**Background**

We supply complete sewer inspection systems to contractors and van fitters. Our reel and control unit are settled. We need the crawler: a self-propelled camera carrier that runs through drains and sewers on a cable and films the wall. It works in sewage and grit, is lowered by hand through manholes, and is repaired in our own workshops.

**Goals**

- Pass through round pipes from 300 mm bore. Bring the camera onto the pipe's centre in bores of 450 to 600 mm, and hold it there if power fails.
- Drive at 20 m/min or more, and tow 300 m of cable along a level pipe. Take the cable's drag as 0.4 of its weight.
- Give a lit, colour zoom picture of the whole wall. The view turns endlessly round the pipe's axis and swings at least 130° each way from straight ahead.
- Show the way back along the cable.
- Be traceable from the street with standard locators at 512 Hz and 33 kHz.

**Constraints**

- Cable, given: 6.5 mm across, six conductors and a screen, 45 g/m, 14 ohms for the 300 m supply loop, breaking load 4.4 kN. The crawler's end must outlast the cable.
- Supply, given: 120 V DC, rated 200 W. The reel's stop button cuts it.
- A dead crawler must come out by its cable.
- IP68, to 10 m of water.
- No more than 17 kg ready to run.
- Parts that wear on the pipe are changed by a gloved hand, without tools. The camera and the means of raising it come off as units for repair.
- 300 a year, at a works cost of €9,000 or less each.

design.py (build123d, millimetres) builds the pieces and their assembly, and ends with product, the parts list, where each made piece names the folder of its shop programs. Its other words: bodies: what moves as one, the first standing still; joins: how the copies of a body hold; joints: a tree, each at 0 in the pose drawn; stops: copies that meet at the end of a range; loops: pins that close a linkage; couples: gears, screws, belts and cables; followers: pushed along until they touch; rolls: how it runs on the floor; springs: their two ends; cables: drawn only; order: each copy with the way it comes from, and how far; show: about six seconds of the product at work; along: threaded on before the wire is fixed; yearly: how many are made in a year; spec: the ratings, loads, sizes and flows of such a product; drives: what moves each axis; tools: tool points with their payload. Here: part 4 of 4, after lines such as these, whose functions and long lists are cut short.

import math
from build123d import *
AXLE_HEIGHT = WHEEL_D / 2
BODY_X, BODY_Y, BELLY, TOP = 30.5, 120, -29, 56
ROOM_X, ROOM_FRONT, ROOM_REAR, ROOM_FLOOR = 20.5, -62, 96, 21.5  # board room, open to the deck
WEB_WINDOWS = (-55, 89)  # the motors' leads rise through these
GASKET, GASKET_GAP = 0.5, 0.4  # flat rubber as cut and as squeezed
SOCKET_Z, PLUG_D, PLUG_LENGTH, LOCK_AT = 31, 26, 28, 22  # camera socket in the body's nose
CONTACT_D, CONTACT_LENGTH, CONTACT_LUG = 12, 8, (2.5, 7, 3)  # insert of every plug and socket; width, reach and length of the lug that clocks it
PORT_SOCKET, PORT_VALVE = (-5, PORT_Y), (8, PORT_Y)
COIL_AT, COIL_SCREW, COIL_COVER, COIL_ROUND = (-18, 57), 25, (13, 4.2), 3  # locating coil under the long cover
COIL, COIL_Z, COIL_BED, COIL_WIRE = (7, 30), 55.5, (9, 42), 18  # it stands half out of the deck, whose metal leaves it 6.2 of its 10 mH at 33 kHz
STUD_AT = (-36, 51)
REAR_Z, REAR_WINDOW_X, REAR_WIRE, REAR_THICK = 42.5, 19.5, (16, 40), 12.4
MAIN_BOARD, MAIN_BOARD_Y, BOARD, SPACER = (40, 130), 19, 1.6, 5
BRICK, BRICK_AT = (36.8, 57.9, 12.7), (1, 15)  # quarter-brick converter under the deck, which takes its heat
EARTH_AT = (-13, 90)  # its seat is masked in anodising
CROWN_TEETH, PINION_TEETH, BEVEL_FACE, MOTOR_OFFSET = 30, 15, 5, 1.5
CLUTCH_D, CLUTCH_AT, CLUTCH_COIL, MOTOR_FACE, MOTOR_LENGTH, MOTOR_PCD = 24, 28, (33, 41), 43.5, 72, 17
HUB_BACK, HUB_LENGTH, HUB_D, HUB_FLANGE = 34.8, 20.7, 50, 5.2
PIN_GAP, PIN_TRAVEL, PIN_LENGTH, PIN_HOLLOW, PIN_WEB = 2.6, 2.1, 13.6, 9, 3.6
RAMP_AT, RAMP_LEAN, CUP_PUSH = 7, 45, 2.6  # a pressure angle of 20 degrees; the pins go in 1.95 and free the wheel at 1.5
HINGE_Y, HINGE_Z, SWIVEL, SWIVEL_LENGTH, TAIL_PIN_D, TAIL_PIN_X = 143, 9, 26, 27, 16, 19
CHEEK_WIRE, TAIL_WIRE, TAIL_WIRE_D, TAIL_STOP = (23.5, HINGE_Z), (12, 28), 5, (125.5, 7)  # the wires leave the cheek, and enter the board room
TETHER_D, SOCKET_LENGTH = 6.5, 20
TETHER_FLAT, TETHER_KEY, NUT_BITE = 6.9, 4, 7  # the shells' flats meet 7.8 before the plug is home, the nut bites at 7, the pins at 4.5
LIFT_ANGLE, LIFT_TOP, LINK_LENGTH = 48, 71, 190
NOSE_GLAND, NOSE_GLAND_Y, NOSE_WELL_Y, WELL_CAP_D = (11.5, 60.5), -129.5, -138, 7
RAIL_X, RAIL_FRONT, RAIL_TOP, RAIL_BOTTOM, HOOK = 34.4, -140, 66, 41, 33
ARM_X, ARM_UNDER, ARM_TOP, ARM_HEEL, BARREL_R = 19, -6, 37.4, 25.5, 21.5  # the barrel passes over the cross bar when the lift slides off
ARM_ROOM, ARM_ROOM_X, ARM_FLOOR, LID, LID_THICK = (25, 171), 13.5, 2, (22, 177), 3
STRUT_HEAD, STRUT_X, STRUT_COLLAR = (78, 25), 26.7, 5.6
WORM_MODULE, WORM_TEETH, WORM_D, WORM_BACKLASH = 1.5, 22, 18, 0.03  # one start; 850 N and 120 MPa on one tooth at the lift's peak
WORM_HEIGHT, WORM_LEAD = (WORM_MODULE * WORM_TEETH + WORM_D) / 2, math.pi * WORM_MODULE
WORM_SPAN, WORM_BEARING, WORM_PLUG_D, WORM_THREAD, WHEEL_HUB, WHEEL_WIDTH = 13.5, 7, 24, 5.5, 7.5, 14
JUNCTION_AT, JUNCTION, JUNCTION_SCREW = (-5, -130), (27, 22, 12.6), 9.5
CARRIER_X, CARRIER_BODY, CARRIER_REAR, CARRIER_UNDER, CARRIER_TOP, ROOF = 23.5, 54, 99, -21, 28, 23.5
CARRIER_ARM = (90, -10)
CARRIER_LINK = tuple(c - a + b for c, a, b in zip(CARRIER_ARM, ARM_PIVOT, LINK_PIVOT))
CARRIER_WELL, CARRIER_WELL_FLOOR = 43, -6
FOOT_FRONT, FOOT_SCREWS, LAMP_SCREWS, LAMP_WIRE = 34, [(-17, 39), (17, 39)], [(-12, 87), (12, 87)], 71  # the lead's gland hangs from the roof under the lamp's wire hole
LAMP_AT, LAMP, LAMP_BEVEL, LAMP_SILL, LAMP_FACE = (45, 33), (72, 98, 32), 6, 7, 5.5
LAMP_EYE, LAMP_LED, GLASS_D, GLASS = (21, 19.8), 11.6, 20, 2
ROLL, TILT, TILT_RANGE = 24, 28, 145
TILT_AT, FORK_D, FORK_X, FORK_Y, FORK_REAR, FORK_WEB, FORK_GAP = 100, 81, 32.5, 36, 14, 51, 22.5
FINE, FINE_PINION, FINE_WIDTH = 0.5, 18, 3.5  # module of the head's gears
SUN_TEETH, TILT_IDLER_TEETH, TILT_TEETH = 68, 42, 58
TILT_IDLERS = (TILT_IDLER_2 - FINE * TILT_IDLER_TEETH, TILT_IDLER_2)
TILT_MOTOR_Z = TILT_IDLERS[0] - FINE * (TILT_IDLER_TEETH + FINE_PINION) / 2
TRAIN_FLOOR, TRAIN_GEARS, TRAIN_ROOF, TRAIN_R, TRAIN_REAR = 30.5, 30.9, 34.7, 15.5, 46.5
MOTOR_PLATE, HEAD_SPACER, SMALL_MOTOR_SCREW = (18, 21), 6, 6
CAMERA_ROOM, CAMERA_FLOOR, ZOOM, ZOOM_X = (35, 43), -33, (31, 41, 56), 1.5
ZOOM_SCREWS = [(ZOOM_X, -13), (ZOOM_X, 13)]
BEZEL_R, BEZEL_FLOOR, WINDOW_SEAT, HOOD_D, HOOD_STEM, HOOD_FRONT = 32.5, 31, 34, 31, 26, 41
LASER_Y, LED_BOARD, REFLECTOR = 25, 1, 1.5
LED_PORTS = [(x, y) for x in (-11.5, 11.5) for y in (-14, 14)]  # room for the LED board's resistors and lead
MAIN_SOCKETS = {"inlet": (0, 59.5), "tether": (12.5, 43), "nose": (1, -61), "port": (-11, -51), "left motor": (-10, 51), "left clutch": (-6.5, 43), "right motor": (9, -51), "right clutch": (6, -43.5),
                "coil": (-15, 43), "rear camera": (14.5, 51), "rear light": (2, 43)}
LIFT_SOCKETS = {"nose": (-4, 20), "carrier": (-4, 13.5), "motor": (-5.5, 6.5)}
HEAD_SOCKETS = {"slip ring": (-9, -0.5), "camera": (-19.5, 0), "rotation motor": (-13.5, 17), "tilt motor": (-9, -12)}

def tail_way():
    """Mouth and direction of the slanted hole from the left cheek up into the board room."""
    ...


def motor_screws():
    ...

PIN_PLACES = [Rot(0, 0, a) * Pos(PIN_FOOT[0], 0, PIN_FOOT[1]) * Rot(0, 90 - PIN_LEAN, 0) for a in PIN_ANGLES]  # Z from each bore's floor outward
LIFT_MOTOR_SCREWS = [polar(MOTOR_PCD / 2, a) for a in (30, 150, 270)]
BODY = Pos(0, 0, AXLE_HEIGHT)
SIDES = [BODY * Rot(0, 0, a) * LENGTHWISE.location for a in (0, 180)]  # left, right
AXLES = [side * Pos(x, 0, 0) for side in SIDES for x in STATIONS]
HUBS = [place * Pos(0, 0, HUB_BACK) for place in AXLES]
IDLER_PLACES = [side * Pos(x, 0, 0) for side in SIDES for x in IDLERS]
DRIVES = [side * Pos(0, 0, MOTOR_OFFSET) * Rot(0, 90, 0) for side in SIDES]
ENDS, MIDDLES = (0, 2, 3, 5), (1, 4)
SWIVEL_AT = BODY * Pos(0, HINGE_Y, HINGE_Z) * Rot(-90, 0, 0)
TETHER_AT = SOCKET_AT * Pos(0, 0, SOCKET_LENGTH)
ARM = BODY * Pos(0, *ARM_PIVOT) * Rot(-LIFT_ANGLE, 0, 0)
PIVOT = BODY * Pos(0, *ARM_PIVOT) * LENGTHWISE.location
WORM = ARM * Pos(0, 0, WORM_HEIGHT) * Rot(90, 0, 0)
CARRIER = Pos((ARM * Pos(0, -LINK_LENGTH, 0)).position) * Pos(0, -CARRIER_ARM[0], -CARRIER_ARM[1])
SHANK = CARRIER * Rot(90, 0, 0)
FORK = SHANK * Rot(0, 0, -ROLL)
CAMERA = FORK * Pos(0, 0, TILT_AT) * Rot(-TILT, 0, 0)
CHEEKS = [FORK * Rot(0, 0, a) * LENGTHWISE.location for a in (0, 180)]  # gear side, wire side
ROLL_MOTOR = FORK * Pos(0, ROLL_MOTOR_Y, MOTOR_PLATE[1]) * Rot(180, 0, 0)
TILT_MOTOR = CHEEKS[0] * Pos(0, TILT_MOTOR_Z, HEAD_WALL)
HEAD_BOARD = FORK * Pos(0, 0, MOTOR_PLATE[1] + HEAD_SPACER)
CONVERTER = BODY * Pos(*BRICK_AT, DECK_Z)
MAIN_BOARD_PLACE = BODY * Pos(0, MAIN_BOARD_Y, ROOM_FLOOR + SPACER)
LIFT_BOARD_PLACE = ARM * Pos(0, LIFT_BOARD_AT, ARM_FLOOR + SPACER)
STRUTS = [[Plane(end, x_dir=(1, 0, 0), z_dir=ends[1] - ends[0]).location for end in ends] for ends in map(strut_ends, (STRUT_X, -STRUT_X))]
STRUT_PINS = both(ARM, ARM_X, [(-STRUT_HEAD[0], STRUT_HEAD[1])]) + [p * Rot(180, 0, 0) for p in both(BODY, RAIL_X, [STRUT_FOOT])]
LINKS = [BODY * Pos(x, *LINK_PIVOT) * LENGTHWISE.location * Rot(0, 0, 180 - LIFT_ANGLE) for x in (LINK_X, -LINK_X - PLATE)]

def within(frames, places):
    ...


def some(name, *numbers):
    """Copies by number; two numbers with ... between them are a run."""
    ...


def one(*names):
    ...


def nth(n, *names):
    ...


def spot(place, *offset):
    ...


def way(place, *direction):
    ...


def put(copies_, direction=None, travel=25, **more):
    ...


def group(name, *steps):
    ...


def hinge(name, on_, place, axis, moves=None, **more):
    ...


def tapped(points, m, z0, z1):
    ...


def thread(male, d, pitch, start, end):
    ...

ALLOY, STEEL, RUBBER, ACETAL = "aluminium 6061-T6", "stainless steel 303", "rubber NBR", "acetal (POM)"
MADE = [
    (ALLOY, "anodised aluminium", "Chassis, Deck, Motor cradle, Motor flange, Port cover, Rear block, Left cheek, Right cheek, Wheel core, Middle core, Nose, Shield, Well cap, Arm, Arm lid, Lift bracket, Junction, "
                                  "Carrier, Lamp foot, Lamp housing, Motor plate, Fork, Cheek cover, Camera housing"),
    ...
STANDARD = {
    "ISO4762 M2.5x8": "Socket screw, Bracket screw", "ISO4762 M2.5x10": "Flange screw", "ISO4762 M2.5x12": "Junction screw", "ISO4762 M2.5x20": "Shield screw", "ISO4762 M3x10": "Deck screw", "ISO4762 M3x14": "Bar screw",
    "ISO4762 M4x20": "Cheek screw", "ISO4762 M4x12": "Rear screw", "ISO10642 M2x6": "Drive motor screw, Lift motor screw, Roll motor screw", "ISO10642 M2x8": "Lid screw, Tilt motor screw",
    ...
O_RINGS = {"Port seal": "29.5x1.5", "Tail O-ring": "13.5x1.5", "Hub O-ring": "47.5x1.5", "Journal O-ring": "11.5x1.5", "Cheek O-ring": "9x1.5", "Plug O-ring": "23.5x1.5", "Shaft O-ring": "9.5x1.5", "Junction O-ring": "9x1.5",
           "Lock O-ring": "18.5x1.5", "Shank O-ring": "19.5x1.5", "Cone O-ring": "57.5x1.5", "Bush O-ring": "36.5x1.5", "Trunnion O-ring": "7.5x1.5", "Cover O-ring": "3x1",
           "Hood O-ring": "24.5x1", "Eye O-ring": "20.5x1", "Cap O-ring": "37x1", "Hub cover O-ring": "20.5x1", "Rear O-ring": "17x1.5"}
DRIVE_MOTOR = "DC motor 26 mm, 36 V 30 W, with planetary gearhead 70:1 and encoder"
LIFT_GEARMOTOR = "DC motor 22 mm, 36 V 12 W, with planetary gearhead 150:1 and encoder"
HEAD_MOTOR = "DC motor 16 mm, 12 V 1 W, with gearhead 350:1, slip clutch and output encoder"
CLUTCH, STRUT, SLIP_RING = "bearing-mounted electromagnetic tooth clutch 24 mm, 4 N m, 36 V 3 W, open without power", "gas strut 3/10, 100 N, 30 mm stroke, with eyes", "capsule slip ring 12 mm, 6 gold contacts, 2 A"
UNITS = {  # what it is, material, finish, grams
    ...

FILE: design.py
    "Cup wiper": ("split PTFE scraper ring 25.8 x 27.5 x 1.2", "PTFE", "white plastic", 0.2),
    "Drive motor": (DRIVE_MOTOR, "steel", "steel", 205), "Drive motor shaft": (DRIVE_MOTOR, "steel", "steel", 4),
    "Lift motor": (LIFT_GEARMOTOR, "steel", "steel", 140), "Lift motor shaft": (LIFT_GEARMOTOR, "steel", "steel", 2),
    "Head motor": (HEAD_MOTOR, "steel", "steel", 22), "Head motor shaft": (HEAD_MOTOR, "steel", "steel", 1),
    "Clutch coil": (CLUTCH, "steel", "zinc steel", 21), "Clutch hub": (CLUTCH, "steel", "steel", 24),
    "Crown wheel": ("hardened bevel gear module 1, 30 teeth, bore 10 with flat", "steel", "steel", 20), "Bevel pinion": ("hardened bevel pinion module 1, 15 teeth, on its 8 mm shaft", "steel", "steel", 11),
    "Strut tube": (STRUT, "steel", "black paint", 24), "Strut rod": (STRUT, "steel", "chrome", 5),
    "Slip ring": (SLIP_RING, "PA6", "black plastic", 5), "Slip ring rotor": (SLIP_RING, "PA6", "black plastic", 2),
    "Lip seal": ("double-acting twin-lip shaft seal 15 x 21 x 3, 2 bar", RUBBER, "black rubber", 1), "Deck seal": ("O-ring 125 x 1.5", RUBBER, "black rubber", 1), "Belly seal": ("O-ring 166 x 1.5", RUBBER, "black rubber", 1),
    "Side seal": ("O-ring 178 x 1.5", RUBBER, "black rubber", 1), "Lamp seal": ("O-ring 29.5 x 1.5", RUBBER, "black rubber", 0.2), "Cheek seal": ("O-ring 67.5 x 1.5", RUBBER, "black rubber", 0.5),
    "Lid seal": ("O-ring 108 x 1", RUBBER, "black rubber", 0.3), "Foot seal": ("O-ring 32 x 1.5", RUBBER, "black rubber", 0.2),
    "Shield seal": ("O-ring 30 x 1.5", RUBBER, "black rubber", 0.2), "Nut detent": ("press-in ball spring plunger 4 x 9, ball 3, stroke 0.9, 8 to 14 N", STEEL, "stainless steel", 0.6),
    "Gear key": ("parallel key DIN 6885 A 4 x 4 x 10", "steel", "steel", 1.1), "Hub key": ("parallel key DIN 6885 AB 4 x 4 x 8", STEEL, "stainless steel", 0.9),
    "Pivot key": ("parallel key DIN 6885 B 4 x 4 x 15", "steel", "steel", 1.9), "Pivot washer": ("washer DIN 9021 M5", STEEL, "stainless steel", 1.4),
    "Link bush": ("flanged polymer bush 8 x 9 x 4", ACETAL, "dark grey plastic", 0.15), "Arm bush": ("polymer bush 8 x 10 x 10", ACETAL, "dark grey plastic", 0.4),
    "Main spacer": ("spacer 2.7 x 5 x 5", "PA6", "white plastic", 0.1), "Lift spacer": ("spacer 2.7 x 5 x 5", "PA6", "white plastic", 0.1), "Head spacer": ("spacer 2.7 x 5 x 6", "brass", "brass", 0.7),
    "Contact socket": ("keyed socket insert 12 mm, 6 contacts, 5 A", "PBT-GF30", "black plastic", 2), "Contact plug": ("keyed pin insert 12 mm, 6 contacts, 5 A", "PBT-GF30", "black plastic", 2),
    "Gland": ("cable gland M8 x 1, 11 across flats, IP68", STEEL, "stainless steel", 7), "Fill valve": ("fill valve M5 with sealing ring and cap", STEEL, "stainless steel", 2),
    "Converter": ("isolated quarter-brick DC/DC converter, 66 to 160 V in, 36 V 250 W out, current-limited, with input fuse and plugged leads", ALLOY, "black anodised aluminium", 75),
    "Wire bush": ("insulating bush 5 x 7 x 3.5", "PA6", "white plastic", 0.07), "Earth tag": ("ring terminal M2.5", "copper", "copper", 0.16), "Bend guard": ("push-on bend relief for 6.5 mm cable", RUBBER, "black rubber", 6),
    "Zoom screw": ("countersunk sealing screw M2 x 8, with an O-ring under its head", STEEL, "stainless steel", 0.2),
    "Locating coil": ("ferrite rod coil 7 x 30, 10 mH, for 512 Hz and 33 kHz", "copper", "copper", 7),
    "Rear camera": ("colour camera module 16 mm, 12 V", "ABS", "black plastic", 3), "Rear light": ("LED module 16 mm, three white LEDs, 12 V 0.5 W", "PC", "white plastic", 1),
    "Lamp LED": ("white power LED with driver on a 20 mm metal-core board, with collimator, 36 V 3 W", "PC", "white plastic", 5),
    "Zoom block": ("colour CCD block camera, 1/4 inch, 10 x optical zoom, 12 V 2 W", "steel", "black plastic", 95), "Laser": ("laser module 4 mm, 650 nm, 5 V, 1 mW", "brass", "blue anodised aluminium", 0.5),
    "Window": ("sapphire window 20 x 2", "glass", "clear", 2.5), "Lens glass": ("sapphire window 27 x 2", "glass", "clear", 4.5), "LED window": ("toughened glass window 2 mm, ground to shape", "glass", "clear", 8),
}
THREADS = {
    "Drive motor": tapped(motor_screws(), 2, 0, -4.5), "Lift motor": tapped(LIFT_MOTOR_SCREWS, 2, 0, -4.5),
    "Head motor": tapped([(k * SMALL_MOTOR_SCREW, 0) for k in (-1, 1)], 2, 0, -4.5), "Zoom block": tapped(ZOOM_SCREWS, 2, CAMERA_FLOOR, CAMERA_FLOOR + 4),
    "Gland": [thread(True, 8, 1, (0, 0, 0), (0, 0, -5))], "Fill valve": [thread(True, 5, 0.8, (0, 0, 0), (0, 0, -5))],
    "Stud": [thread(True, 5, 0.8, (0, 0, -1.3), (0, 0, -6.5))],
    "Link screw": [thread(True, 4, 0.7, (0, 0, -1.1), (0, 0, -5.5))], "Strut pin": [thread(True, 4, 0.7, (0, 0, -1.1), (0, 0, -7))], "Zoom screw": [thread(True, 2, 0.4, (0, 0, -1.3), (0, 0, -8))],
    "Tether socket": [thread(True, 22, 1.5, (0, 0, 8), (0, 0, SOCKET_LENGTH))], "Plug nut": [thread(False, 22, 1.5, (0, 0, -NUT_BITE), (0, 0, -1))],
    "Worm plug": [thread(True, WORM_PLUG_D, 1, (0, 0, 0), (0, 0, -5))], "Shank": [thread(True, 15, 1, (0, 0, 22.5), (0, 0, 26.4))], "Shank nut": [thread(False, 15, 1, (0, 0, 23), (0, 0, 26.2))],
    "Deck": [thread(False, 5, 0.8, (k * BODY_X, *STUD_AT), (k * (BODY_X - 8), *STUD_AT)) for k in (-1, 1)],
    "Arm": [thread(False, WORM_PLUG_D, 1, (0, ARM_HEEL, WORM_HEIGHT), (0, ARM_HEEL - WORM_THREAD, WORM_HEIGHT)),
            *(thread(False, 4, 0.7, (k * ARM_X, -STRUT_HEAD[0], STRUT_HEAD[1]), (k * ARM_ROOM_X, -STRUT_HEAD[0], STRUT_HEAD[1])) for k in (-1, 1))],
    "Carrier": [thread(False, 8, 1, (0, LAMP_WIRE, ROOF), (0, LAMP_WIRE, CARRIER_TOP)),
                *(thread(False, 4, 0.7, (k * CARRIER_X, *CARRIER_LINK), (k * 17, *CARRIER_LINK)) for k in (-1, 1))],
}
pieces = {name: {"folder": name.lower().replace(" ", "_"), "material": material, "finish": finish} for material, finish, names in MADE for name in names.split(", ")}
pieces |= {name: {"bought": standard, "finish": "stainless steel"} for standard, names in STANDARD.items() for name in names.split(", ")}
pieces |= {name: {"bought": f"ORING {size}", "material": RUBBER, "finish": "black rubber"} for name, size in O_RINGS.items()}
pieces |= {name: dict(zip(("bought", "material", "finish", "grams"), unit)) for name, unit in UNITS.items()}
for name, threads in THREADS.items():
    pieces[name]["threads"] = threads

# Threads go in with medium thread locker, which also seals the strut pins, worm plug and glands; only the tether's nut, which is opened in use, has a detent instead.
# The pressed plugs, caps and trunnions are sealed with retaining compound. All gears and bushes are greased for life, and so is the labyrinth between hub and side plate.
# Leads are threaded with their crimped contacts bare, which click into the plug's housing afterwards; each is plugged before the step that shuts its room.
X, Y, Z = (1, 0, 0), (0, 1, 0), (0, 0, 1)
BACK = lambda direction: [-v for v in direction]
WHEELS = ["left drive", "left middle", "left rear", "right rear", "right middle", "right drive"]  # in the order of AXLES; each side's drive is measured at its front axle
IDLER_NAMES = ["left front idler", "left rear idler", "right rear idler", "right front idler"]
bodies, joins, joints, couples, followers, springs, stops = {"body": []}, [], [], [], [], [], []
order = [put(one("Chassis"))]
side_order, hub_order, wheel_order, tyres = [], [], [], []

# Wheel drives: gearmotor, clutch, bevel pair, middle axle, and an idler to each end axle
for s, side in enumerate(("left", "right")):
    out, n = way(SIDES[s], *Z), s + 1
    behind = way(DRIVES[s], *Z)
    joins += [[seal, f"Side plate-{n}", "press"] for seal in some("Lip seal", 3 * s + 1, ..., 3 * s + 3)]
    order += [put(some("Idler pin", 2 * s + 1, 2 * s + 2), out), put(nth(n, "Crown wheel"), path=[[-0.6 * v for v in out], [0, 0, -55]])]
    for k in range(3 * s, 3 * s + 3):
        name, i = WHEELS[k], k + 1
        shaft, core, rubber = nth(n, "Middle axle", "Middle core", "Middle tyre") if k in MIDDLES else nth(ENDS.index(k) + 1, "End axle", "Wheel core", "Tyre")
        bodies[name] = [shaft, core, rubber, *nth(i, "Inner bearing cone", "Outer bearing cone", "Axle gear", "Gear key", "Hub", "Hub key", "Hub screw", "Hub O-ring", "Hub cap", "Cap O-ring", "Cup wiper"),
                        *some("Lock spring", 3 * k + 1, ..., 3 * k + 3), *(nth(n, "Crown wheel", "Crown clip") if k in MIDDLES else [])]
        joints.append(hinge(name, "body", AXLES[k], X))
        joins += [[rubber, core, "overmould"], [f"Hub cap-{i}", f"Hub-{i}", "press"], [f"Cup wiper-{i}", f"Hub cap-{i}", "snap"], [f"Hub cover O-ring-{i}", f"Release cup-{i}", "press"],
                  [f"Inner bearing cone-{i}", f"Axle gear-{i}", "press"], [f"Outer bearing cone-{i}", shaft, "press"]]
        # Both bearings are pressed on at the bench, by their inner rings; the outer rings then slide into chassis and side plate
        side_order += [group(f"{name} gear", put(nth(i, "Axle gear")), put(nth(i, "Inner bearing cup", "Inner bearing cone"), BACK(out), 10)),
                       group(f"{name} axle", put([shaft]), put(nth(i, "Outer bearing cup", "Outer bearing cone"), out), put(nth(i, "Gear key"), way(AXLES[k], *X)), put([f"@{name} gear"], BACK(out), 30)),
                       put([f"@{name} axle"], out, 30)]
        tyres += [[name, rubber]] if k in ENDS else []
        # Hub lock: the button's skirt pushes three sprung pins in
        button, pins = f"{name} button", range(3 * k + 1, 3 * k + 4)
        bodies[button] = nth(i, "Release cup", "Hub cover", "Hub cover O-ring")
        joints.append({"name": button, "type": "slide", "on": name, "moves": button, "at": spot(HUBS[k], 0, 0, HUB_LENGTH), "axis": out, "range": [-CUP_PUSH, 0]})
        stops += [{"joint": button, "at": 0, "between": nth(i, "Release cup", "Hub cap")}, {"joint": button, "at": -CUP_PUSH, "between": nth(i, "Release cup", "Hub")}]
        pin_steps, aside = [], {}
        for p, place in zip(pins, within([HUBS[k]], PIN_PLACES)):
            pin, axis = f"lock pin {p}", way(place, *Z)
            bodies[pin] = nth(p, "Lock pin")
            joints.append({"name": pin, "type": "slide", "on": name, "moves": pin, "at": spot(place, 0, 0, PIN_GAP + PIN_LENGTH / 2), "axis": axis, "range": [-PIN_TRAVEL, 0]})
            followers.append({"joint": pin, "between": [f"Lock pin-{p}", f"Release cup-{i}"], "toward": 1})
            springs.append({"copy": f"Lock spring-{p}", "from": [name, spot(place)], "to": [pin, spot(place, 0, 0, PIN_GAP + PIN_HOLLOW)]})
            pin_steps += [put(nth(p, "Lock spring"), axis, 20), put(nth(p, "Lock pin"), axis, 20)]
            aside[f"Lock pin-{p}"] = [-1.9 * v for v in axis]
        hub_order += [group(f"{name} cap", put(nth(i, "Hub cap")), put(nth(i, "Cup wiper"), out, 10)),
                      group(f"{name} hub", put(nth(i, "Hub")), *pin_steps, put(nth(i, "Release cup", "Cap O-ring"), out, 15), put([f"@{name} cap"], out, 10), put(nth(i, "Hub O-ring"), BACK(out), 10)),
                      group(f"{name} cover", put(nth(i, "Hub cover")), put(nth(i, "Hub cover O-ring"), BACK(out), 5)),
                      put(nth(i, "Hub key"), way(AXLES[k], *X), 8), put([f"@{name} hub"], out, 20), put(nth(i, "Hub screw"), out), put([f"@{name} cover"], out, 10)]
        steps = [group(f"{name} wheel", put([core]), put([rubber], out, 70)), put([f"@{name} wheel"], out, 25, aside=aside)]
        wheel_order = steps + wheel_order if k in MIDDLES else wheel_order + steps
    for i in (2 * s + 1, 2 * s + 2):
        name = IDLER_NAMES[i - 1]
        bodies[name] = nth(i, "Idler", "Idler bush")
        joints.append(hinge(name, "body", IDLER_PLACES[i - 1], X))
        joins += [[f"Idler bush-{i}", f"Idler-{i}", "press"], [f"Idler pin-{i}", "Chassis-1", "press"]]
        side_order += [group(name, put(nth(i, "Idler")), put(nth(i, "Idler bush"), out, 10)), put([f"@{name}"], out, 15)]
    train = [(WHEELS[3 * s + k // 2], f"Axle gear-{3 * s + k // 2 + 1}") if k % 2 == 0 else (IDLER_NAMES[2 * s + k // 2], f"Idler-{2 * s + k // 2 + 1}") for k in range(5)][::1 - 2 * s]
    couples += [{"follows": b, "drive": a, "ratio": -1, "between": [driven, driver]} for (a, driver), (b, driven) in zip(train, train[1:])]
    bodies[f"{side} motor"] = nth(n, "Drive motor shaft", "Clutch hub", "Bevel pinion", "Pinion bearing cone")
    joints.append(hinge(f"{side} motor", "body", DRIVES[s] * Pos(0, 0, MOTOR_FACE), behind))
    couples.append({"follows": f"{side} motor", "drive": f"{side} middle", "ratio": -out[0] * CROWN_TEETH / PINION_TEETH, "between": nth(n, "Bevel pinion", "Crown wheel")})
    joins += [[f"Clutch coil-{n}", f"Motor flange-{n}", "glue"], [f"Clutch hub-{n}", f"Drive motor shaft-{n}", "glue"], [f"Pinion bearing cup-{n}", f"Motor cradle-{n}", "press"],
              [f"Pinion bearing cone-{n}", f"Bevel pinion-{n}", "press"], [f"Cradle dowel-{n}", f"Motor cradle-{n}", "press"], [f"Cheek dowel-{n}", "Chassis-1", "press"]]
    side_order += [put(nth(n, "Crown clip"), BACK(Z), 45), put(nth(n, "Side seal"), out, 10),
                   group(f"{side} plate", put(nth(n, "Side plate")), put([c for name in ("Lip seal", "Boss screw") for c in some(name, 3 * s + 1, ..., 3 * s + 3)], out, 10)),
                   put([f"@{side} plate"], out, 25), put(some("Side screw", 12 * s + 1, ..., 12 * s + 12), out)]
    order += [group(f"{side} gearmotor", put(nth(n, "Motor flange")), put(nth(n, "Drive motor", "Drive motor shaft"), behind), put(some("Drive motor screw", 4 * s + 1, ..., 4 * s + 4), BACK(behind)),
                    put(nth(n, "Clutch coil", "Clutch hub"), BACK(behind))),
              group(f"{side} motor", put(nth(n, "Motor cradle")), put(nth(n, "Pinion bearing cup", "Pinion bearing cone"), BACK(behind)), put(nth(n, "Bevel pinion"), BACK(behind)), put(nth(n, "Cradle dowel"), Z, 10),
                    put([f"@{side} gearmotor"], behind), put(some("Flange screw", 4 * s + 1, ..., 4 * s + 4), behind, 90)),
              put([f"@{side} motor"], BACK(Z), 50, aside={f"Crown wheel-{n}": [2.4 * v for v in out]})]
order += [put(some("Cradle screw", 1, ..., 8), Z, 45), *side_order,
          put(one("Belly seal"), BACK(Z), 10), put(one("Belly plate"), BACK(Z), 10), put(some("Belly screw", 1, ..., 12), BACK(Z))]

# Board, tail, rear camera and deck
bodies["tail"] = [*one("Swivel", "Tail pin", "Journal O-ring", "Tether socket", "Nut detent", "Tether pins", "Tether plug", "Tether contacts", "Plug nut", "Bend guard", "Wire bush"), *some("Tail O-ring", 1, 2, 3),
                  *some("Socket screw", 1, ..., 4)]
TAIL_RANGE = 68.5  # until the plug meets the lowered lift; 52 under the fully raised one, and 72 on the bare body, where it meets the rear camera
joints.append(hinge("tether hinge", "body", SWIVEL_AT, X, "tail", range=[0, TAIL_RANGE], after={"lift": -LIFT_ANGLE}, holds_by="hand"))  # it swings freely with the tether's pull
stops.append({"joint": "tether hinge", "at": 0, "between": one("Swivel", "Tail stop")})
joins += [["Tail pin-1", "Swivel-1", "press"], ["Nut detent-1", "Tether socket-1", "press"], ["Bend guard-1", "Tether plug-1", "snap"], ["Tether pins-1", "Tether socket-1", "glue"], ["Tether contacts-1", "Tether plug-1", "glue"], ["Contact socket-1", "Chassis-1", "glue"],
          ["Contact socket-3", "Deck-1", "glue"], ["Locating coil-1", "Deck-1", "glue"], *([name, "Rear block-1", "glue"] for name in (*one("Rear camera", "Rear light"), *some("Window", 1, 2)))]
order += [put(one("Contact socket"), BACK(Y), 45), put([*some("Main spacer", 1, ..., 6), "Earth tag-1"], Z, 40), put(one("Main board"), Z, 40), put([*some("Main board screw", 1, ..., 6), "Earth screw-1"], Z, 45),
          group("swivel", put(one("Swivel")), put(one("Tail pin"), X, 40), put(["Tail O-ring-1"], X, 10), put(one("Journal O-ring"), BACK(X), 10), put(["Tail O-ring-2", "Wire bush-1"], Y)),
          group("socket", put(one("Tether socket")), put(one("Tether pins", "Nut detent"), Y, 25)),
          group("tail", put(["@swivel"]), put(["@socket"], Y), put(some("Socket screw", 1, ..., 4), Y), put(one("Left cheek"), X), put(["Wire bush-4"], BACK(Y)), put(one("Tail stop"), BACK(X), 45), put(one("Right cheek"), BACK(X))),
          put([*some("Cheek dowel", 1, 2), "Cheek O-ring-1"], Y, 10), put(["@tail"], Y), put(some("Cheek screw", 1, ..., 4), Y, 45),
          group("rear camera", put(one("Rear block")), put(one("Rear camera", "Rear light"), BACK(Y), 15), put(some("Window", 1, 2), Y, 10), put(some("Rear O-ring", 1, 2), BACK(Y), 5)),
          put(["@rear camera"], Y, 15), put(one("Rear screw"), Y),
          group("deck", put(one("Deck")), put(one("Converter"), BACK(Z), 10), put(some("Converter screw", 1, ..., 4), BACK(Z)),
                put(["Contact socket-3", "Fill valve-1", "Locating coil-1"], Z, 15), put(one("Coil cover"), Z, 10), put(some("Coil screw", 1, 2), Z)),
          put(one("Deck seal"), Z, 15), put(["@deck"], Z, 30),  # converter, port and coil are plugged, and the coil is tuned, while the deck still stands open
          put(some("Deck screw", 1, ..., 10), Z), put(one("Cross bar"), Z), put(some("Bar screw", 1, 2), Z),
          put(["Stud-1"], X), put(["Stud-2"], BACK(X)), put(one("Port seal"), Z, 15), put(one("Port cover"), Z, 10), put(some("Port screw", 1, 2), Z), *hub_order]

# Lift: the box arm and two links make a parallelogram; the worm in the arm climbs round a fixed wheel
ALONG, ABOVE = way(ARM, 0, -1, 0), way(ARM, *Z)
bodies["arm"] = [*one("Arm", "Arm lid", "Lid seal", "Worm plug", "Lift bracket", "Lift motor", "Lift board", "Junction", "Junction O-ring"), *some("Lid screw", 1, ..., 10), *some("Lift motor screw", 1, 2, 3),
                 *(c for name in ("Pivot bush", "Bush O-ring", "Worm bearing cup", "Bracket screw", "Lift spacer", "Lift board screw", "Junction screw", "Strut pin", "Strut clip", "Arm bush") for c in some(name, 1, 2)),
                 *some("Gland", 2, 3), "Fill valve-2", "Wire bush-2"]
bodies["worm"] = [*one("Worm", "Worm coupling", "Lift motor shaft"), *some("Worm bearing cone", 1, 2), *some("Coupling screw", 1, 2)]
bodies["carrier"] = [*one("Carrier", "Carrier pin", "Lamp foot", "Foot seal", "Lamp housing", "Lamp seal", "Lamp face", "Face screw", "Shank", "Shank O-ring", "Sun gear", "Shank nut", "Slip ring",
                          "Rear bearing cone", "Front bearing cone"), *(c for name in ("Link screw", "Foot screw", "Lamp screw", "Lamp LED", "Eye O-ring") for c in some(name, 1, 2)), *some("Window", 3, 4),
                     *nth(2, "Camera lock", "Lock O-ring", "Contact socket", "Contact plug", "Plug O-ring"), "Gland-4", "Wire bush-3", "Lock keeper-1", *some("Keeper screw", 1, 2)]
joints += [hinge("lift", "body", PIVOT, BACK(X), "arm", range=[-LIFT_ANGLE, LIFT_TOP - LIFT_ANGLE]), hinge("worm", "arm", WORM, ALONG), hinge("carrier", "arm", CARRIER * Pos(0, *CARRIER_ARM), X, range=[-LIFT_ANGLE, LIFT_TOP - LIFT_ANGLE])]
# A gravity sensor in the arm, less the one in the body, gives the lift's angle at power-up; the controller ends both ways of its travel
couples.append({"follows": "worm", "drive": "lift", "ratio": -WORM_TEETH, "between": one("Worm", "Worm wheel")})
loops = []
for s, side in enumerate(("left", "right")):
    n, (foot, head) = s + 1, STRUTS[s]
    bodies |= {f"{side} link": [f"Link-{n}", *some("Link bush", n, n + 2)], f"{side} strut rod": nth(n, "Strut rod"), f"{side} strut tube": nth(n, "Strut tube")}
    joints += [hinge(f"{side} link", "body", LINKS[s], BACK(X), range=[-LIFT_ANGLE, LIFT_TOP - LIFT_ANGLE]), hinge(f"{side} strut foot", "body", foot, X, f"{side} strut rod", range=[-21, 47]),
               {"name": f"{side} strut", "type": "slide", "on": f"{side} strut rod", "moves": f"{side} strut tube", "at": spot(foot, 0, 0, 45), "axis": way(foot, *Z), "range": [-18, 6.5]}]
    loops += [{"between": [f"{side} link", "carrier"], "at": spot(LINKS[s], LINK_LENGTH, 0, 0), "axis": X}, {"between": [f"{side} strut tube", "arm"], "at": spot(head), "axis": X}]
    joins += [*([f"Link bush-{k}", f"Link-{n}", "press"] for k in (n, n + 2)), *([f"{name}-{n}", "Arm-1", "press"] for name in ("Pivot bush", "Arm bush", "Worm bearing cup")),
              [f"Window-{n + 2}", "Lamp face-1", "glue"], [f"Lamp LED-{n}", "Lamp housing-1", "glue"]]
    joins.append([f"Worm bearing cone-{n}", "Worm-1", "press"])
joins += [*([rail, "Pivot shaft-1", "press"] for rail in some("Rail", 1, 2)), ["Plug dowel-1", "Nose-1", "press"]]
joins += [["Lift plug-1", "Nose-1", "press"], ["Well cap-1", "Nose-1", "press"], ["Contact plug-1", "Lift plug-1", "glue"], ["Carrier pin-1", "Carrier-1", "press"], ["Contact socket-2", "Carrier-1", "glue"]]
joins += [[bush, wall, "glue"] for bush, wall in zip(some("Wire bush", 1, ..., 4), one("Tail pin", "Junction", "Lamp foot", "Left cheek"))]
SIDEWAYS = ((1, X), (2, BACK(X)))
order += [
    group("lift plug", put(one("Lift plug")), put(one("Contact plug"), Y, 15), put(one("Plug O-ring"), Y, 30)),
    group("shield", put(one("Shield")), put(one("Shield seal"), Y, 5)),
    group("nose", put(one("Nose")), put(one("Plug dowel"), Y, 10), put(["@lift plug"], Y, 15), put(one("Gland"), Y, 20), put(one("Well cap"), Z, 5), put(["@shield"], BACK(Y), 10), put(some("Shield screw", 1, ..., 4), Y)),
    group("pivot", put(one("Pivot shaft")), put(one("Pivot key"), Y, 10), put(one("Worm wheel"), X, 50), *(put(nth(n, "Shaft O-ring"), out, 30) for n, out in SIDEWAYS)),
    group("lift motor", put(one("Lift bracket")), put(one("Lift motor", "Lift motor shaft"), ALONG), put(some("Lift motor screw", 1, 2, 3), BACK(ALONG))),
    group("junction", put(one("Junction")), put(["Gland-2"], BACK(ALONG), 10), put(["Gland-3"], ALONG, 10), put(["Junction O-ring-1", "Wire bush-2"], ABOVE, 5)),
    *(group(f"bush {n}", put(nth(n, "Pivot bush")), put(nth(n, "Bush O-ring"), out, 10)) for n, out in SIDEWAYS),
    group("arm", put(one("Arm")), put(one("Worm bearing cup", "Worm bearing cone"), BACK(ALONG), 50), put(["@pivot"], X, 60), *(put([f"@bush {n}", f"Arm bush-{n}"], out, 35) for n, out in SIDEWAYS),
          put(one("Worm"), BACK(ALONG), 60, lead=WORM_LEAD, at=spot(WORM)), put(nth(2, "Worm bearing cup", "Worm bearing cone"), BACK(ALONG), 15),
          put(one("Worm plug"), BACK(ALONG), 10), put(one("Worm coupling"), path=[[8 * v for v in ALONG], [30 * v for v in ABOVE]]), put(["@lift motor"], path=[[11 * v for v in ALONG], [40 * v for v in ABOVE]]),
          put([*some("Coupling screw", 1, 2), *some("Bracket screw", 1, 2), *some("Lift spacer", 1, 2)], ABOVE, 40), put(one("Lift board"), ABOVE, 40), put(some("Lift board screw", 1, 2), ABOVE, 45),
          *(put(nth(n, "Strut pin"), out, 10) for n, out in SIDEWAYS)),
    group("lid", put(one("Arm lid")), put(one("Lid seal"), BACK(ABOVE), 5)), group("foot", put(one("Lamp foot")), put(one("Foot seal"), BACK(Z), 5)),
    group("lamp face", put(one("Lamp face")), put(some("Window", 3, 4), BACK(Y), 10)),
    group("lamp", put(one("Lamp housing")), put(some("Lamp LED", 1, 2), BACK(Y)), put(some("Eye O-ring", 1, 2), BACK(Y), 10), put(["@lamp face"], BACK(Y), 10), put(one("Face screw"), BACK(Y)), put(one("Lamp seal"), BACK(Z), 5)),
    group("carrier", put(one("Carrier")), put(["Contact socket-2"], BACK(Y), 45), put(["Gland-4"], BACK(Z), 50)),
    *(group(f"link {n}", put(nth(n, "Link")), put(some("Link bush", n, n + 2), BACK(out), 10)) for n, out in SIDEWAYS),
    *(group(f"rail {n}", put(nth(n, "Rail")), put(nth(n + 2, "Strut pin"), BACK(out), 10), put(nth(n, "Strut nut"), out, 10)) for n, out in SIDEWAYS),
    group("lift", put(["@arm"]), put(["@carrier"], ALONG, 40), put(one("Carrier pin"), X, 55), put(["@link 1"], X, 15), put(one("Link screw"), X, 15), put(one("Tie rod"), BACK(X), 20), put(["@link 2"], BACK(X), 15),
          put(nth(2, "Link screw"), BACK(X), 15), *(put(nth(n, "Link spacer", "Pivot spacer"), out) for n, out in SIDEWAYS),
          *(step for n, out in SIDEWAYS for step in (put(nth(n, "Strut tube", "Strut rod"), out, 15), put(nth(n, "Strut clip"), BACK(way(STRUT_PINS[n - 1], *Y)), 8))),
          put(["@rail 1"], X), put(["Tie rod-2", "@nose"], BACK(X), 10), put(["@rail 2"], BACK(X)), *(put(nth(n + 2, "Strut clip"), BACK(way(STRUT_PINS[n + 1], *Y)), 8) for n in (1, 2)),
          *(step for n, out in SIDEWAYS for step in (put([f"Pivot washer-{n}", *some("Tie washer", 2 * n - 1, 2 * n)], out, 5),
                                                    put([*some("Rail screw", 3 * n - 2, ..., 3 * n), *some("Tie screw", 2 * n - 1, 2 * n), f"Pivot screw-{n}"], out))),
          # The leads of nose and carrier are drawn through the junction into the open arm and plugged; only then are arm and carrier shut
          put(["@junction"], BACK(ABOVE), 10), put(some("Junction screw", 1, 2), BACK(ABOVE)), put(["@lid"], ABOVE, 10),
          put([*some("Lid screw", 1, ..., 10), "Fill valve-2"], ABOVE), put(["@foot"], Z, 10), put([*some("Foot screw", 1, 2), "Wire bush-3"], Z),
          put(["@lamp"], Z, 10), put(some("Lamp screw", 1, 2), Z, 45)),
    put(["@lift"], path=[[0, -HOOK, 0], [0, 0, 80]]), *(put(nth(n, "Lift screw"), out) for n, out in SIDEWAYS),
    *(group(f"lock {n}", put(nth(n, "Camera lock")), put(nth(n, "Lock O-ring"), BACK(Z), 15)) for n in (1, 2)), put(["@lock 1"], Z, 25), put(one("Lock plate"), Z, 25), put(some("Lock plate screw", 1, ..., 4), Z)]

# Head: the fork turns on the shank, and the camera tilts in the fork. A gravity sensor on the head board tells which way is up; the tilt finds its zero on its stop, through its slip clutch
AHEAD, ACROSS_HEAD, VIEW = way(FORK, *Z), way(FORK, *X), way(CAMERA, *Z)
bodies["fork"] = [*one("Fork", "Rear cone", "Cone O-ring", "Motor plate", "Head board", "Slip ring rotor", "Rear bearing cup", "Front bearing cup"), "Fill valve-3",
                  *(c for name in ("Cone screw", "Head spacer", "Head board screw", "Cover screw", "Cover O-ring") for c in some(name, 1, ..., 4)),
                  *(c for name in ("Head motor", "Roll motor screw", "Tilt motor screw", "Cheek cover", "Cheek seal", "Tilt bearing cup") for c in some(name, 1, 2))]
bodies["camera"] = [*one("Camera housing", "Tilt gear", "Tilt pin", "Hollow trunnion", "Zoom block", "Bezel", "Bezel gasket", "LED pad", "LED board", "Reflector", "LED window", "Lens hood", "Hood O-ring", "Lens glass"),
                    *(c for name in ("Tilt bearing cone", "Trunnion O-ring", "Zoom screw", "Laser") for c in some(name, 1, 2)), *some("Bezel screw", 1, ..., 4)]
bodies |= {"rotation pinion": one("Head pinion", "Head motor shaft"), "tilt pinion": nth(2, "Head pinion", "Head motor shaft"), "rear tilt idler": one("Tilt idler"), "front tilt idler": nth(2, "Tilt idler")}
joints += [hinge("rotation", "carrier", FORK * Pos(0, 0, 14), AHEAD, "fork"), hinge("tilt", "fork", CAMERA, BACK(ACROSS_HEAD), "camera", range=[-TILT_RANGE - TILT, TILT_RANGE - TILT]),
           hinge("rotation pinion", "fork", ROLL_MOTOR, AHEAD), hinge("tilt pinion", "fork", TILT_MOTOR, BACK(ACROSS_HEAD)),
           *(hinge(f"{end} tilt idler", "fork", CHEEKS[0] * Pos(0, y, TRAIN_GEARS), BACK(ACROSS_HEAD)) for end, y in zip(("rear", "front"), TILT_IDLERS))]
couples += [{"follows": "rotation pinion", "drive": "rotation", "ratio": SUN_TEETH / FINE_PINION, "between": one("Head pinion", "Sun gear")},
            {"follows": "front tilt idler", "drive": "tilt", "ratio": -TILT_TEETH / TILT_IDLER_TEETH, "between": ["Tilt idler-2", "Tilt gear-1"]},
            {"follows": "rear tilt idler", "drive": "front tilt idler", "ratio": -1, "between": some("Tilt idler", 1, 2)},
            {"follows": "tilt pinion", "drive": "rear tilt idler", "ratio": -TILT_IDLER_TEETH / FINE_PINION, "between": ["Head pinion-2", "Tilt idler-1"]}]

joins += [["Sun gear-1", "Shank-1", "press"], ["Slip ring-1", "Shank-1", "glue"], ["Contact plug-2", "Shank-1", "glue"], ["Slip ring rotor-1", "Head board-1", "glue"], ["Rear bearing cup-1", "Rear cone-1", "press"],
          ["Front bearing cup-1", "Motor plate-1", "press"], *([f"Head pinion-{n}", f"Head motor shaft-{n}", "glue"] for n in (1, 2)), *([f"Tilt bearing cup-{n}", "Fork-1", "press"] for n in (1, 2)),
          *([name, "Camera housing-1", "press"] for name in one("Tilt gear", "Hollow trunnion")), ["Tilt bearing cone-1", "Tilt gear-1", "glue"], ["Tilt bearing cone-2", "Hollow trunnion-1", "glue"],
          *([name, "Bezel-1", "glue"] for name in (*one("LED window", "Lens hood"), *some("Laser", 1, 2))), ["Lens glass-1", "Lens hood-1", "glue"], ["Tilt pin-1", "Tilt gear-1", "press"]]
CHEEK_WAYS = ((1, ACROSS_HEAD), (2, BACK(ACROSS_HEAD)))
order += [
    group("hood", put(one("Lens hood")), put(one("Lens glass"), VIEW, 10), put(one("Hood O-ring"), BACK(VIEW), 10)),
    group("front", put(one("Bezel")), put(some("Laser", 1, 2), VIEW, 15), *(put([name], VIEW, 10) for name in one("LED pad", "LED board", "Reflector", "LED window")), put(["@hood"], VIEW, 15)),
    group("camera", put(one("Camera housing")), put(one("Zoom block"), VIEW, 65), put(some("Zoom screw", 1, 2), BACK(VIEW)), put(one("Bezel gasket"), VIEW), put(["@front"], VIEW),
          put(some("Bezel screw", 1, ..., 4), BACK(VIEW), 70)),
    group("motor plate", put(one("Motor plate")), put(one("Front bearing cup", "Front bearing cone"), BACK(AHEAD), 10), put(one("Head motor", "Head motor shaft"), AHEAD, 15), put(some("Roll motor screw", 1, 2), BACK(AHEAD)),
          put(one("Head pinion"), BACK(AHEAD), 10)),
    group("shank", put(one("Shank")), put(one("Slip ring", "Slip ring rotor"), BACK(AHEAD), 60), put(["Contact plug-2"], BACK(AHEAD), 15), put(["Plug O-ring-2"], BACK(AHEAD), 30), put(one("Shank O-ring"), AHEAD, 30)),
    group("rotation", put(one("Rear cone")), put(one("Rear bearing cup", "Rear bearing cone"), AHEAD, 15), put(["@shank"], BACK(AHEAD), 35), put(one("Sun gear"), AHEAD), put(["@motor plate"], AHEAD), put(one("Shank nut"), AHEAD, 10),
          put(some("Head spacer", 1, ..., 4), AHEAD, 10), put(one("Head board"), AHEAD), put(some("Head board screw", 1, ..., 4), AHEAD), put(one("Cone O-ring"), AHEAD, 40)),
    *(group(f"trunnion {n}", put([name]), put(nth(n, "Trunnion O-ring"), BACK(out), 10)) for (n, out), name in zip(CHEEK_WAYS, one("Tilt gear", "Hollow trunnion"))),
    group("head", put(one("Fork")), put(["Fill valve-3"], BACK(way(FORK, *Y)), 15), put(nth(2, "Head motor", "Head motor shaft"), path=[[-9 * v for v in ACROSS_HEAD], [-40 * v for v in AHEAD]]), put(some("Tilt motor screw", 1, 2), ACROSS_HEAD),
          put(["Head pinion-2"], ACROSS_HEAD, 10), *(put(nth(n, "Tilt bearing cup", "Tilt bearing cone"), out, 15) for n, out in CHEEK_WAYS),
          put(["@camera"], AHEAD, 75), *(put([f"@trunnion {n}"], out, 20) for n, out in CHEEK_WAYS),  # the camera's lead lies coiled behind its bore, and is drawn out through the trunnion
          put(["@rotation"], BACK(AHEAD), 40), put(some("Cone screw", 1, ..., 4), BACK(AHEAD)),  # its board is plugged while it still hangs outside the fork
          put(["Tilt pin-1", "Tilt idler-1"], ACROSS_HEAD, 10), put(["Tilt idler-2"], ACROSS_HEAD, 10),
          *(step for n, out in CHEEK_WAYS for step in (put([f"Cheek seal-{n}", *some("Cover O-ring", 2 * n - 1, 2 * n)], out, 10), put(nth(n, "Cheek cover"), out, 10), put(some("Cover screw", 2 * n - 1, 2 * n), out)))),
    put(["@head"], AHEAD, 35), put(["@lock 2"], Z, 25), put(one("Lock keeper"), Z, 15), put(some("Keeper screw", 1, 2), Z), *wheel_order,
    group("tether plug", put(one("Tether plug")), put(one("Tether contacts"), BACK(Y), 15), put(["Tail O-ring-3"], BACK(Y), 15)), put(["@tether plug"], Y, 20), put(one("Plug nut"), Y, 75), put(one("Bend guard"), Y, 15)]


def lead(d, *legs, finish="black plastic"):
    """A cable along legs (body, frame, corner, corner, ...); each corner is rounded to a little over three diameters."""
    corners = [(body, (frame * Pos(*p)).position) for body, frame, *points in legs for p in points]
    ways = [(b - a).normalized() for (_, a), (_, b) in zip(corners, corners[1:])]
    through = [(*corners[0], ways[0])]
    for (body, corner), before, after in zip(corners[1:], ways, ways[1:]):
        reach = 3.1 * d * math.tan(math.radians(before.get_angle(after)) / 2)
        through += [(body, corner - before * reach, before), (body, corner + after * reach, after)] if reach > 0.1 else [(body, corner, before)]
    through.append((*corners[-1], ways[-1]))
    return {"d": d, "finish": finish, "through": [[body, [round(v, 2) for v in p], [round(v, 4) for v in w]] for body, p, w in through]}


def pair(d, apart, *legs):
    """The two wires of a coil or a lamp, side by side."""
    return [lead(d, *((body, frame * Pos(*(k * v for v in apart)), *points) for body, frame, *points in legs), finish=colour) for k, colour in ((1, "red plastic"), (-1, "black plastic"))]


def motor_leads(apart, *legs):
    """A motor's two wires, and the lead of its encoder between them."""
    return [*pair(0.8, apart, *legs), lead(1, *legs, finish="grey plastic")]


def joined(*runs):
    """One wire along several runs, with the size and colour of the last."""
    return runs[-1] | {"through": runs[0]["through"] + [point for run in runs[1:] for point in run["through"][1:]]}


def through_junction(k):
    """From the junction's rear (1) or front (-1) gland up into the arm."""
    x = JX + k * 0.9
    return [(JX, JY + k * 6, UNDER_ARM), (x, JY, UNDER_ARM), (x, JY, ARM_FLOOR + 2.2), (x, -120.3, ARM_FLOOR + 2.2), (x, -120.3, ARM_FLOOR + SPACER + 20)]


def plugged(body, frame, socket, height):
    """The last leg of a lead: from a height over a board down into its socket."""
    return body, frame, (*socket, height), (*socket, BOARD + 2)


main = lambda name, height=14: plugged("body", MAIN_BOARD_PLACE, MAIN_SOCKETS[name], height)
lift = lambda name, height=20: plugged("arm", LIFT_BOARD_PLACE, LIFT_SOCKETS[name], height)
head = lambda name, height: plugged("fork", HEAD_BOARD, HEAD_SOCKETS[name], height)
OVER_BOARD = ROOM_FLOOR + SPACER + 14
UNDER_ARM = ARM_UNDER - JUNCTION[2] / 2 - 0.3
JX, JY = JUNCTION_AT
INSERT_BACK = PLUG_LENGTH + 0.2 + CONTACT_LENGTH
IN_GLAND, IN_FOOT = (0, LAMP_WIRE, ROOF + 1), CARRIER_TOP + 2.2
MOUTH, INWARD = tail_way()
IN_ROOM = MOUTH + INWARD * 38
# The deck lead is fast only in its two glands. It is 250 long: nearly straight under the raised arm, and under the lowered one a flat loop on the deck, which ends ahead of the tie rod
DECK_LEAD = lead(4.5, ("body", BODY, (NOSE_GLAND[0], NOSE_GLAND_Y - 5, NOSE_GLAND[1]), (NOSE_GLAND[0], -112, NOSE_GLAND[1]), (14, -75, 63.5), (15, -20, 63.5), (19, 5, 58.6), (19, 28, 58.6)),
                 ("arm", ARM, (JX, JY + 38, UNDER_ARM), (JX, JY + 6, UNDER_ARM)), finish="black rubber")
# The carrier's lead hangs in a bow round the arm's nose, 82 long between its glands. The lowered lift needs 78.5 of that, and the raised one bends it to a radius of 14.6
CARRIER_LEAD = lead(4.5, ("arm", ARM, (JX, JY - 6, UNDER_ARM), (JX, JY - 29, UNDER_ARM)), ("carrier", CARRIER, (-2, 65, -30), (0, LAMP_WIRE, ROOF - 16), IN_GLAND), finish="black rubber")
FROM_LIFT_BOARD = lead(1.5, ("arm", LIFT_BOARD_PLACE, *lift("carrier")[:1:-1]), ("arm", ARM, *through_junction(-1)[::-1]))

# Rails
#   120 V, 2.5 A direct, from the reel's isolated supply through the tether's touch-proof contacts to the converter and its fuse. 300 m of tether are 14 ohms: at the controller's cap they carry 1.5 A and leave 99 V.
#                The reel's stop button cuts it, and with it every drive; the clutches then let the wheels go.
#                The tether's screen earths the chassis and the board's ground, through the plug's seventh, leading contact and a green wire beside the cores.
#   36 V, 6.9 A  from the converter, which limits there, by three contacts a pole of main board J1 and its fuse F1 (6.3 A); all loads at their peak would take 5.2 A, so the controller caps them together at 3.7 A.
#                Resettable fuses feed the thinner leads: F2 (1.1 A) the nose and the lift board, F3 (0.5 A) the accessory port, F4 (0.3 A) the clutches,
#                and on the lift board F1 (0.5 A) the slip ring and the head board, and F2 (0.3 A) the lamp. CAN bus and video run beside them.
#   12 V, 0.6 A  main board U1: rear camera, rear light, locating coil.  Head board U1: zoom block and both head motors, 0.47 A at their peak.
#   5 V, 0.6 A   head board U2: lasers and the board's 3.3 V, 0.14 A.
#   3.3 V, 0.1 A on each board: controller with its crystal, CAN transceiver, sensors, encoders, video driver. The bus ends in 120 ohms on the main board.
# Loads
#   Drive motors, 1.9 A peak   main board U6 and U7 (DRV8871), with their encoders, by the two motor leads
#   Clutches, 0.08 A           main board Q1, by the clutch leads;  rear light Q3;  locating coil U12, through a network that is tuned to both its frequencies
#   Both cameras               through the video switches U9 and U10 to the balanced line driver U11, by the tether's video pair
#   Gravity, pressure          a sensor of each on the main, lift and head boards
#   Lift motor, 0.6 A peak     lift board U6 (DRV8871), with its encoder, by its lead;  lamp, 0.17 A: lift board Q1, by the carrier's lead
#   Head motors, 0.15 A peak   head board U6 (DRV8848), with their encoders, by their leads;  LED ring Q1, lasers Q2 and zoom block by the camera's lead
# A black lead is a jacketed bundle of cores, and the edges of its holes are broken. Slack, splices and the in-line plugs of lamp, converter and camera front are left out
cables = [
    lead(TETHER_D, ("tail", TETHER_AT, (0, 0, 33), (0, 0, 125), (0, 30, 185), *((0, AXLE_HEIGHT + HINGE_Z - TETHER_D / 2, z) for z in (270, 330))), finish="orange plastic"),
    *(lead(d, ("tail", TETHER_AT, (0, y, 33), (0, y, 2 * CONTACT_LENGTH - SOCKET_LENGTH + 0.2)), finish=colour) for d, y, colour in ((2, -1.7, "black plastic"), (1.2, 0, "green plastic"))),
    lead(2, ("tail", SWIVEL_AT, (0, -1.2, SWIVEL_LENGTH), (0, -1.2, 0)),
         ("body", BODY * Pos(0, 0, 1.2), (CHEEK_WIRE[0], HINGE_Y, HINGE_Z), MOUTH, IN_ROOM), ("body", BODY, (11, 80, OVER_BOARD + 2)), main("tether", 16)),
    lead(1.2, ("tail", SWIVEL_AT, (0, 0.5, SWIVEL_LENGTH), (0, 0.5, 0)), ("body", BODY * Pos(0, 0, -0.7), (CHEEK_WIRE[0], HINGE_Y, HINGE_Z), MOUTH, IN_ROOM),
         ("body", BODY, (-3, 92, ROOM_FLOOR + 1.5), (EARTH_AT[0] + 3, EARTH_AT[1], ROOM_FLOOR + 0.7)), finish="green plastic"),
    lead(0.8, ("body", BODY, (EARTH_AT[0] + 3, EARTH_AT[1], ROOM_FLOOR + 0.7), (-3, 89, ROOM_FLOOR + 3), (8, 86, OVER_BOARD + 3)), main("tether", 17), finish="green plastic"),
    *pair(1.2, (0.65, 0, 0), ("body", BODY, IN_ROOM, (9, 84, OVER_BOARD + 3)), ("body", CONVERTER, (9, BRICK[1] / 2, -2.5))),
    *pair(1.6, (3.75, 0, 0), ("body", CONVERTER, (-3, BRICK[1] / 2, -3)), main("inlet", 16.5)),
    lead(2, ("body", BODY, (0, INSERT_BACK - BODY_Y, SOCKET_Z), (0, -60, SOCKET_Z), (0, MAIN_BOARD_Y + MAIN_SOCKETS["nose"][1] - 2, ROOM_FLOOR + SPACER + BOARD + 2))),
    lead(1.5, ("body", BODY, (*PORT_SOCKET, TOP - CONTACT_LENGTH), (*PORT_SOCKET, OVER_BOARD)), main("port")),
    *pair(0.8, (0.45, 0, 0), ("body", BODY, (COIL_AT[0], COIL_AT[1] + COIL[1] / 2, COIL_Z), *((COIL_AT[0], COIL_AT[1] + COIL_WIRE, z) for z in (COIL_Z, OVER_BOARD - 2))), main("coil", 12)),
    lead(1.2, ("body", BODY, (REAR_WIRE[0], BODY_Y + 1.6, REAR_WIRE[1]), (REAR_WIRE[0], 95, REAR_WIRE[1]), (18.5, 84, OVER_BOARD - 2)), main("rear camera", 12)),
    *pair(0.8, (0.35, -0.3, 0.3), ("body", BODY, (-REAR_WIRE[0], BODY_Y + 5.6, REAR_WIRE[1]), (-REAR_WIRE[0], 90, REAR_WIRE[1]), (-12, 73, OVER_BOARD + 3)), main("rear light", 17)),
    *(cable for side, k, window in (("left", 1, WEB_WINDOWS[1]), ("right", -1, WEB_WINDOWS[0])) for cable in (
        *motor_leads((0.95, 0, 0), ("body", BODY, (-k * 2.5, k * (MOTOR_FACE + MOTOR_LENGTH - 1.5), 6.8), (-k * 2.5, k * (MOTOR_FACE + MOTOR_LENGTH - 1.5), 14.8), (-k * 2.5, window, 14.8), (-k * 2.5, window, OVER_BOARD)), main(f"{side} motor")),
        *pair(0.8, (0.45, 0, 0), ("body", BODY, (k * MOTOR_OFFSET, k * (CLUTCH_COIL[0] + 1), 12), (k * MOTOR_OFFSET, k * (CLUTCH_COIL[0] + 3.5), 15.3), (k * MOTOR_OFFSET, k * 47, 15.3),
                                    (k * 3, window - k * 2, 15.3), (k * 3, window - k * 2, OVER_BOARD + 4)), main(f"{side} clutch", 18)))),
    # Lift: the cores run unbroken from plug to socket, and the jackets end inside the glands
    DECK_LEAD, CARRIER_LEAD,
    joined(lead(1.5, ("body", BODY, (0, PLUG_LENGTH - CONTACT_LENGTH - BODY_Y, SOCKET_Z), (0, NOSE_WELL_Y + 1, SOCKET_Z), (NOSE_GLAND[0], NOSE_WELL_Y - 1.3, 41), (NOSE_GLAND[0], NOSE_WELL_Y - 1.3, NOSE_GLAND[1]),
                      (NOSE_GLAND[0], NOSE_GLAND_Y - 5, NOSE_GLAND[1]))), DECK_LEAD, lead(1.5, ("arm", ARM, *through_junction(1)), lift("nose"))),
    joined(FROM_LIFT_BOARD, CARRIER_LEAD, lead(1.5, ("carrier", CARRIER, IN_GLAND, (0, LAMP_WIRE, IN_FOOT), (0, CARRIER_WELL, IN_FOOT), (0, CARRIER_WELL, 0), (0, INSERT_BACK, 0)))),
    *(joined(FROM_LIFT_BOARD, CARRIER_LEAD, wire) for k in (-1, 1) for wire in pair(0.8, (0.3, 0.3, 0.3), (
        "carrier", CARRIER, IN_GLAND, *((k * x, y, LAMP_AT[1] + LAMP_EYE[1]) for x, y in ((1.5, LAMP_WIRE), (14.5, LAMP_WIRE), (14.5, LAMP_AT[0] + LAMP_FACE + LAMP_LED - 0.3)))))),
    *motor_leads((0.95, 0, 0), ("arm", ARM, (4, -118, WORM_HEIGHT + 5), (4, -126, WORM_HEIGHT + 5)), lift("motor", 23)),
    # Head
    lead(2, ("carrier", SHANK, (0, 0, CONTACT_LENGTH - PLUG_LENGTH), (0, 0, -14))),
    lead(1.2, ("fork", FORK, (-1.4, 0, 29), (-1.4, 0, 38)), head("slip ring", 11)),
    *motor_leads((-0.2, 0.9, 0), ("fork", FORK, (-7.2, 18.8, 44)), head("rotation motor", 17)),
    *motor_leads((0, 0.95, 0), ("fork", FORK, (0, -4, 42), (-5, -4, 42)), head("tilt motor", 15)),
    *pair(1, (0, 0.55, 0), ("camera", CAMERA, (ZOOM_X - ZOOM[0] / 2, 0, 0), (-FORK_GAP, 0, 0)),
         ("fork", FORK, (-35.5, 0, TILT_AT), (-35.5, 0, TILT_AT - 7.2), (-32.6, 7, TILT_AT - 13), (-32.6, 7, 50), (-32.6, 0, TILT_MOTOR_Z + 1)), head("camera", 13)),
    *pair(0.6, (0.22, 0.22, 0.22), ("camera", CAMERA, (-14.4, -2.5, 1.5), (-15.7, -4, 8), (-15.7, -8, 25.8), (*LED_PORTS[0], 25.8), (*LED_PORTS[0], BEZEL_FLOOR + GASKET))),
    *(wire for k in (-1, 1) for wire in pair(0.5, (0.18, 0.18, 0.18), ("camera", CAMERA, (-14.4, k, 2), (-15.7, k * 2, 8), (-15.7, k * 4, 25.1), (-2, k * 17, 25.1), (0, k * (LASER_Y - 2.5), 25.1), (0, k * LASER_Y, 26.5)))),
]
product = {
    "name": "Sewer inspection crawler",
    "yearly": 300,
    "pieces": pieces, "bodies": bodies, "joins": joins, "joints": joints, "stops": stops, "loops": loops, "couples": couples, "followers": followers, "springs": springs, "cables": cables, "order": order,
    "drives": [
        *({"joint": f"{side} drive", "by": nth(n, "Drive motor", "Drive motor shaft"), "rated": 2.52, "peak": 4.9, "speed": 457} for n, side in ((1, "left"), (2, "right"))),
        {"joint": "lift", "by": one("Lift motor", "Lift motor shaft"), "rated": 9, "peak": 14, "speed": 12, "brake": True},  # no brake, but a worm that locks itself
        {"joint": "rotation", "by": one("Head motor", "Head motor shaft"), "rated": 0.5, "peak": 0.9, "speed": 40},
        {"joint": "tilt", "by": nth(2, "Head motor", "Head motor shaft"), "rated": 0.4, "peak": 0.7, "speed": 46}],
    "tools": [{"on": "Lens glass-1", "at": spot(CAMERA, 0, 0, HOOD_FRONT), "payload_kg": 0}],
    "rolls": {"along": [0, -1, 0], "wheels": tyres},
    "show": [{"move": {"lift": -30, "tilt": -TILT, "rotation": ROLL}, "seconds": 1.2}, {"light": True, "move": {"roll": 280}, "seconds": 1.8}, {"move": {"lift": 20, "tilt": 62}, "seconds": 1.4},
             {"move": {"rotation": 360 + ROLL}, "seconds": 2.2}, {"move": {"lift": 0, "tilt": 0, "rotation": 360}, "seconds": 1}],
    "spec": {"grams": 15000, "volts": 120, "watts": 200, "ip": 68},
}
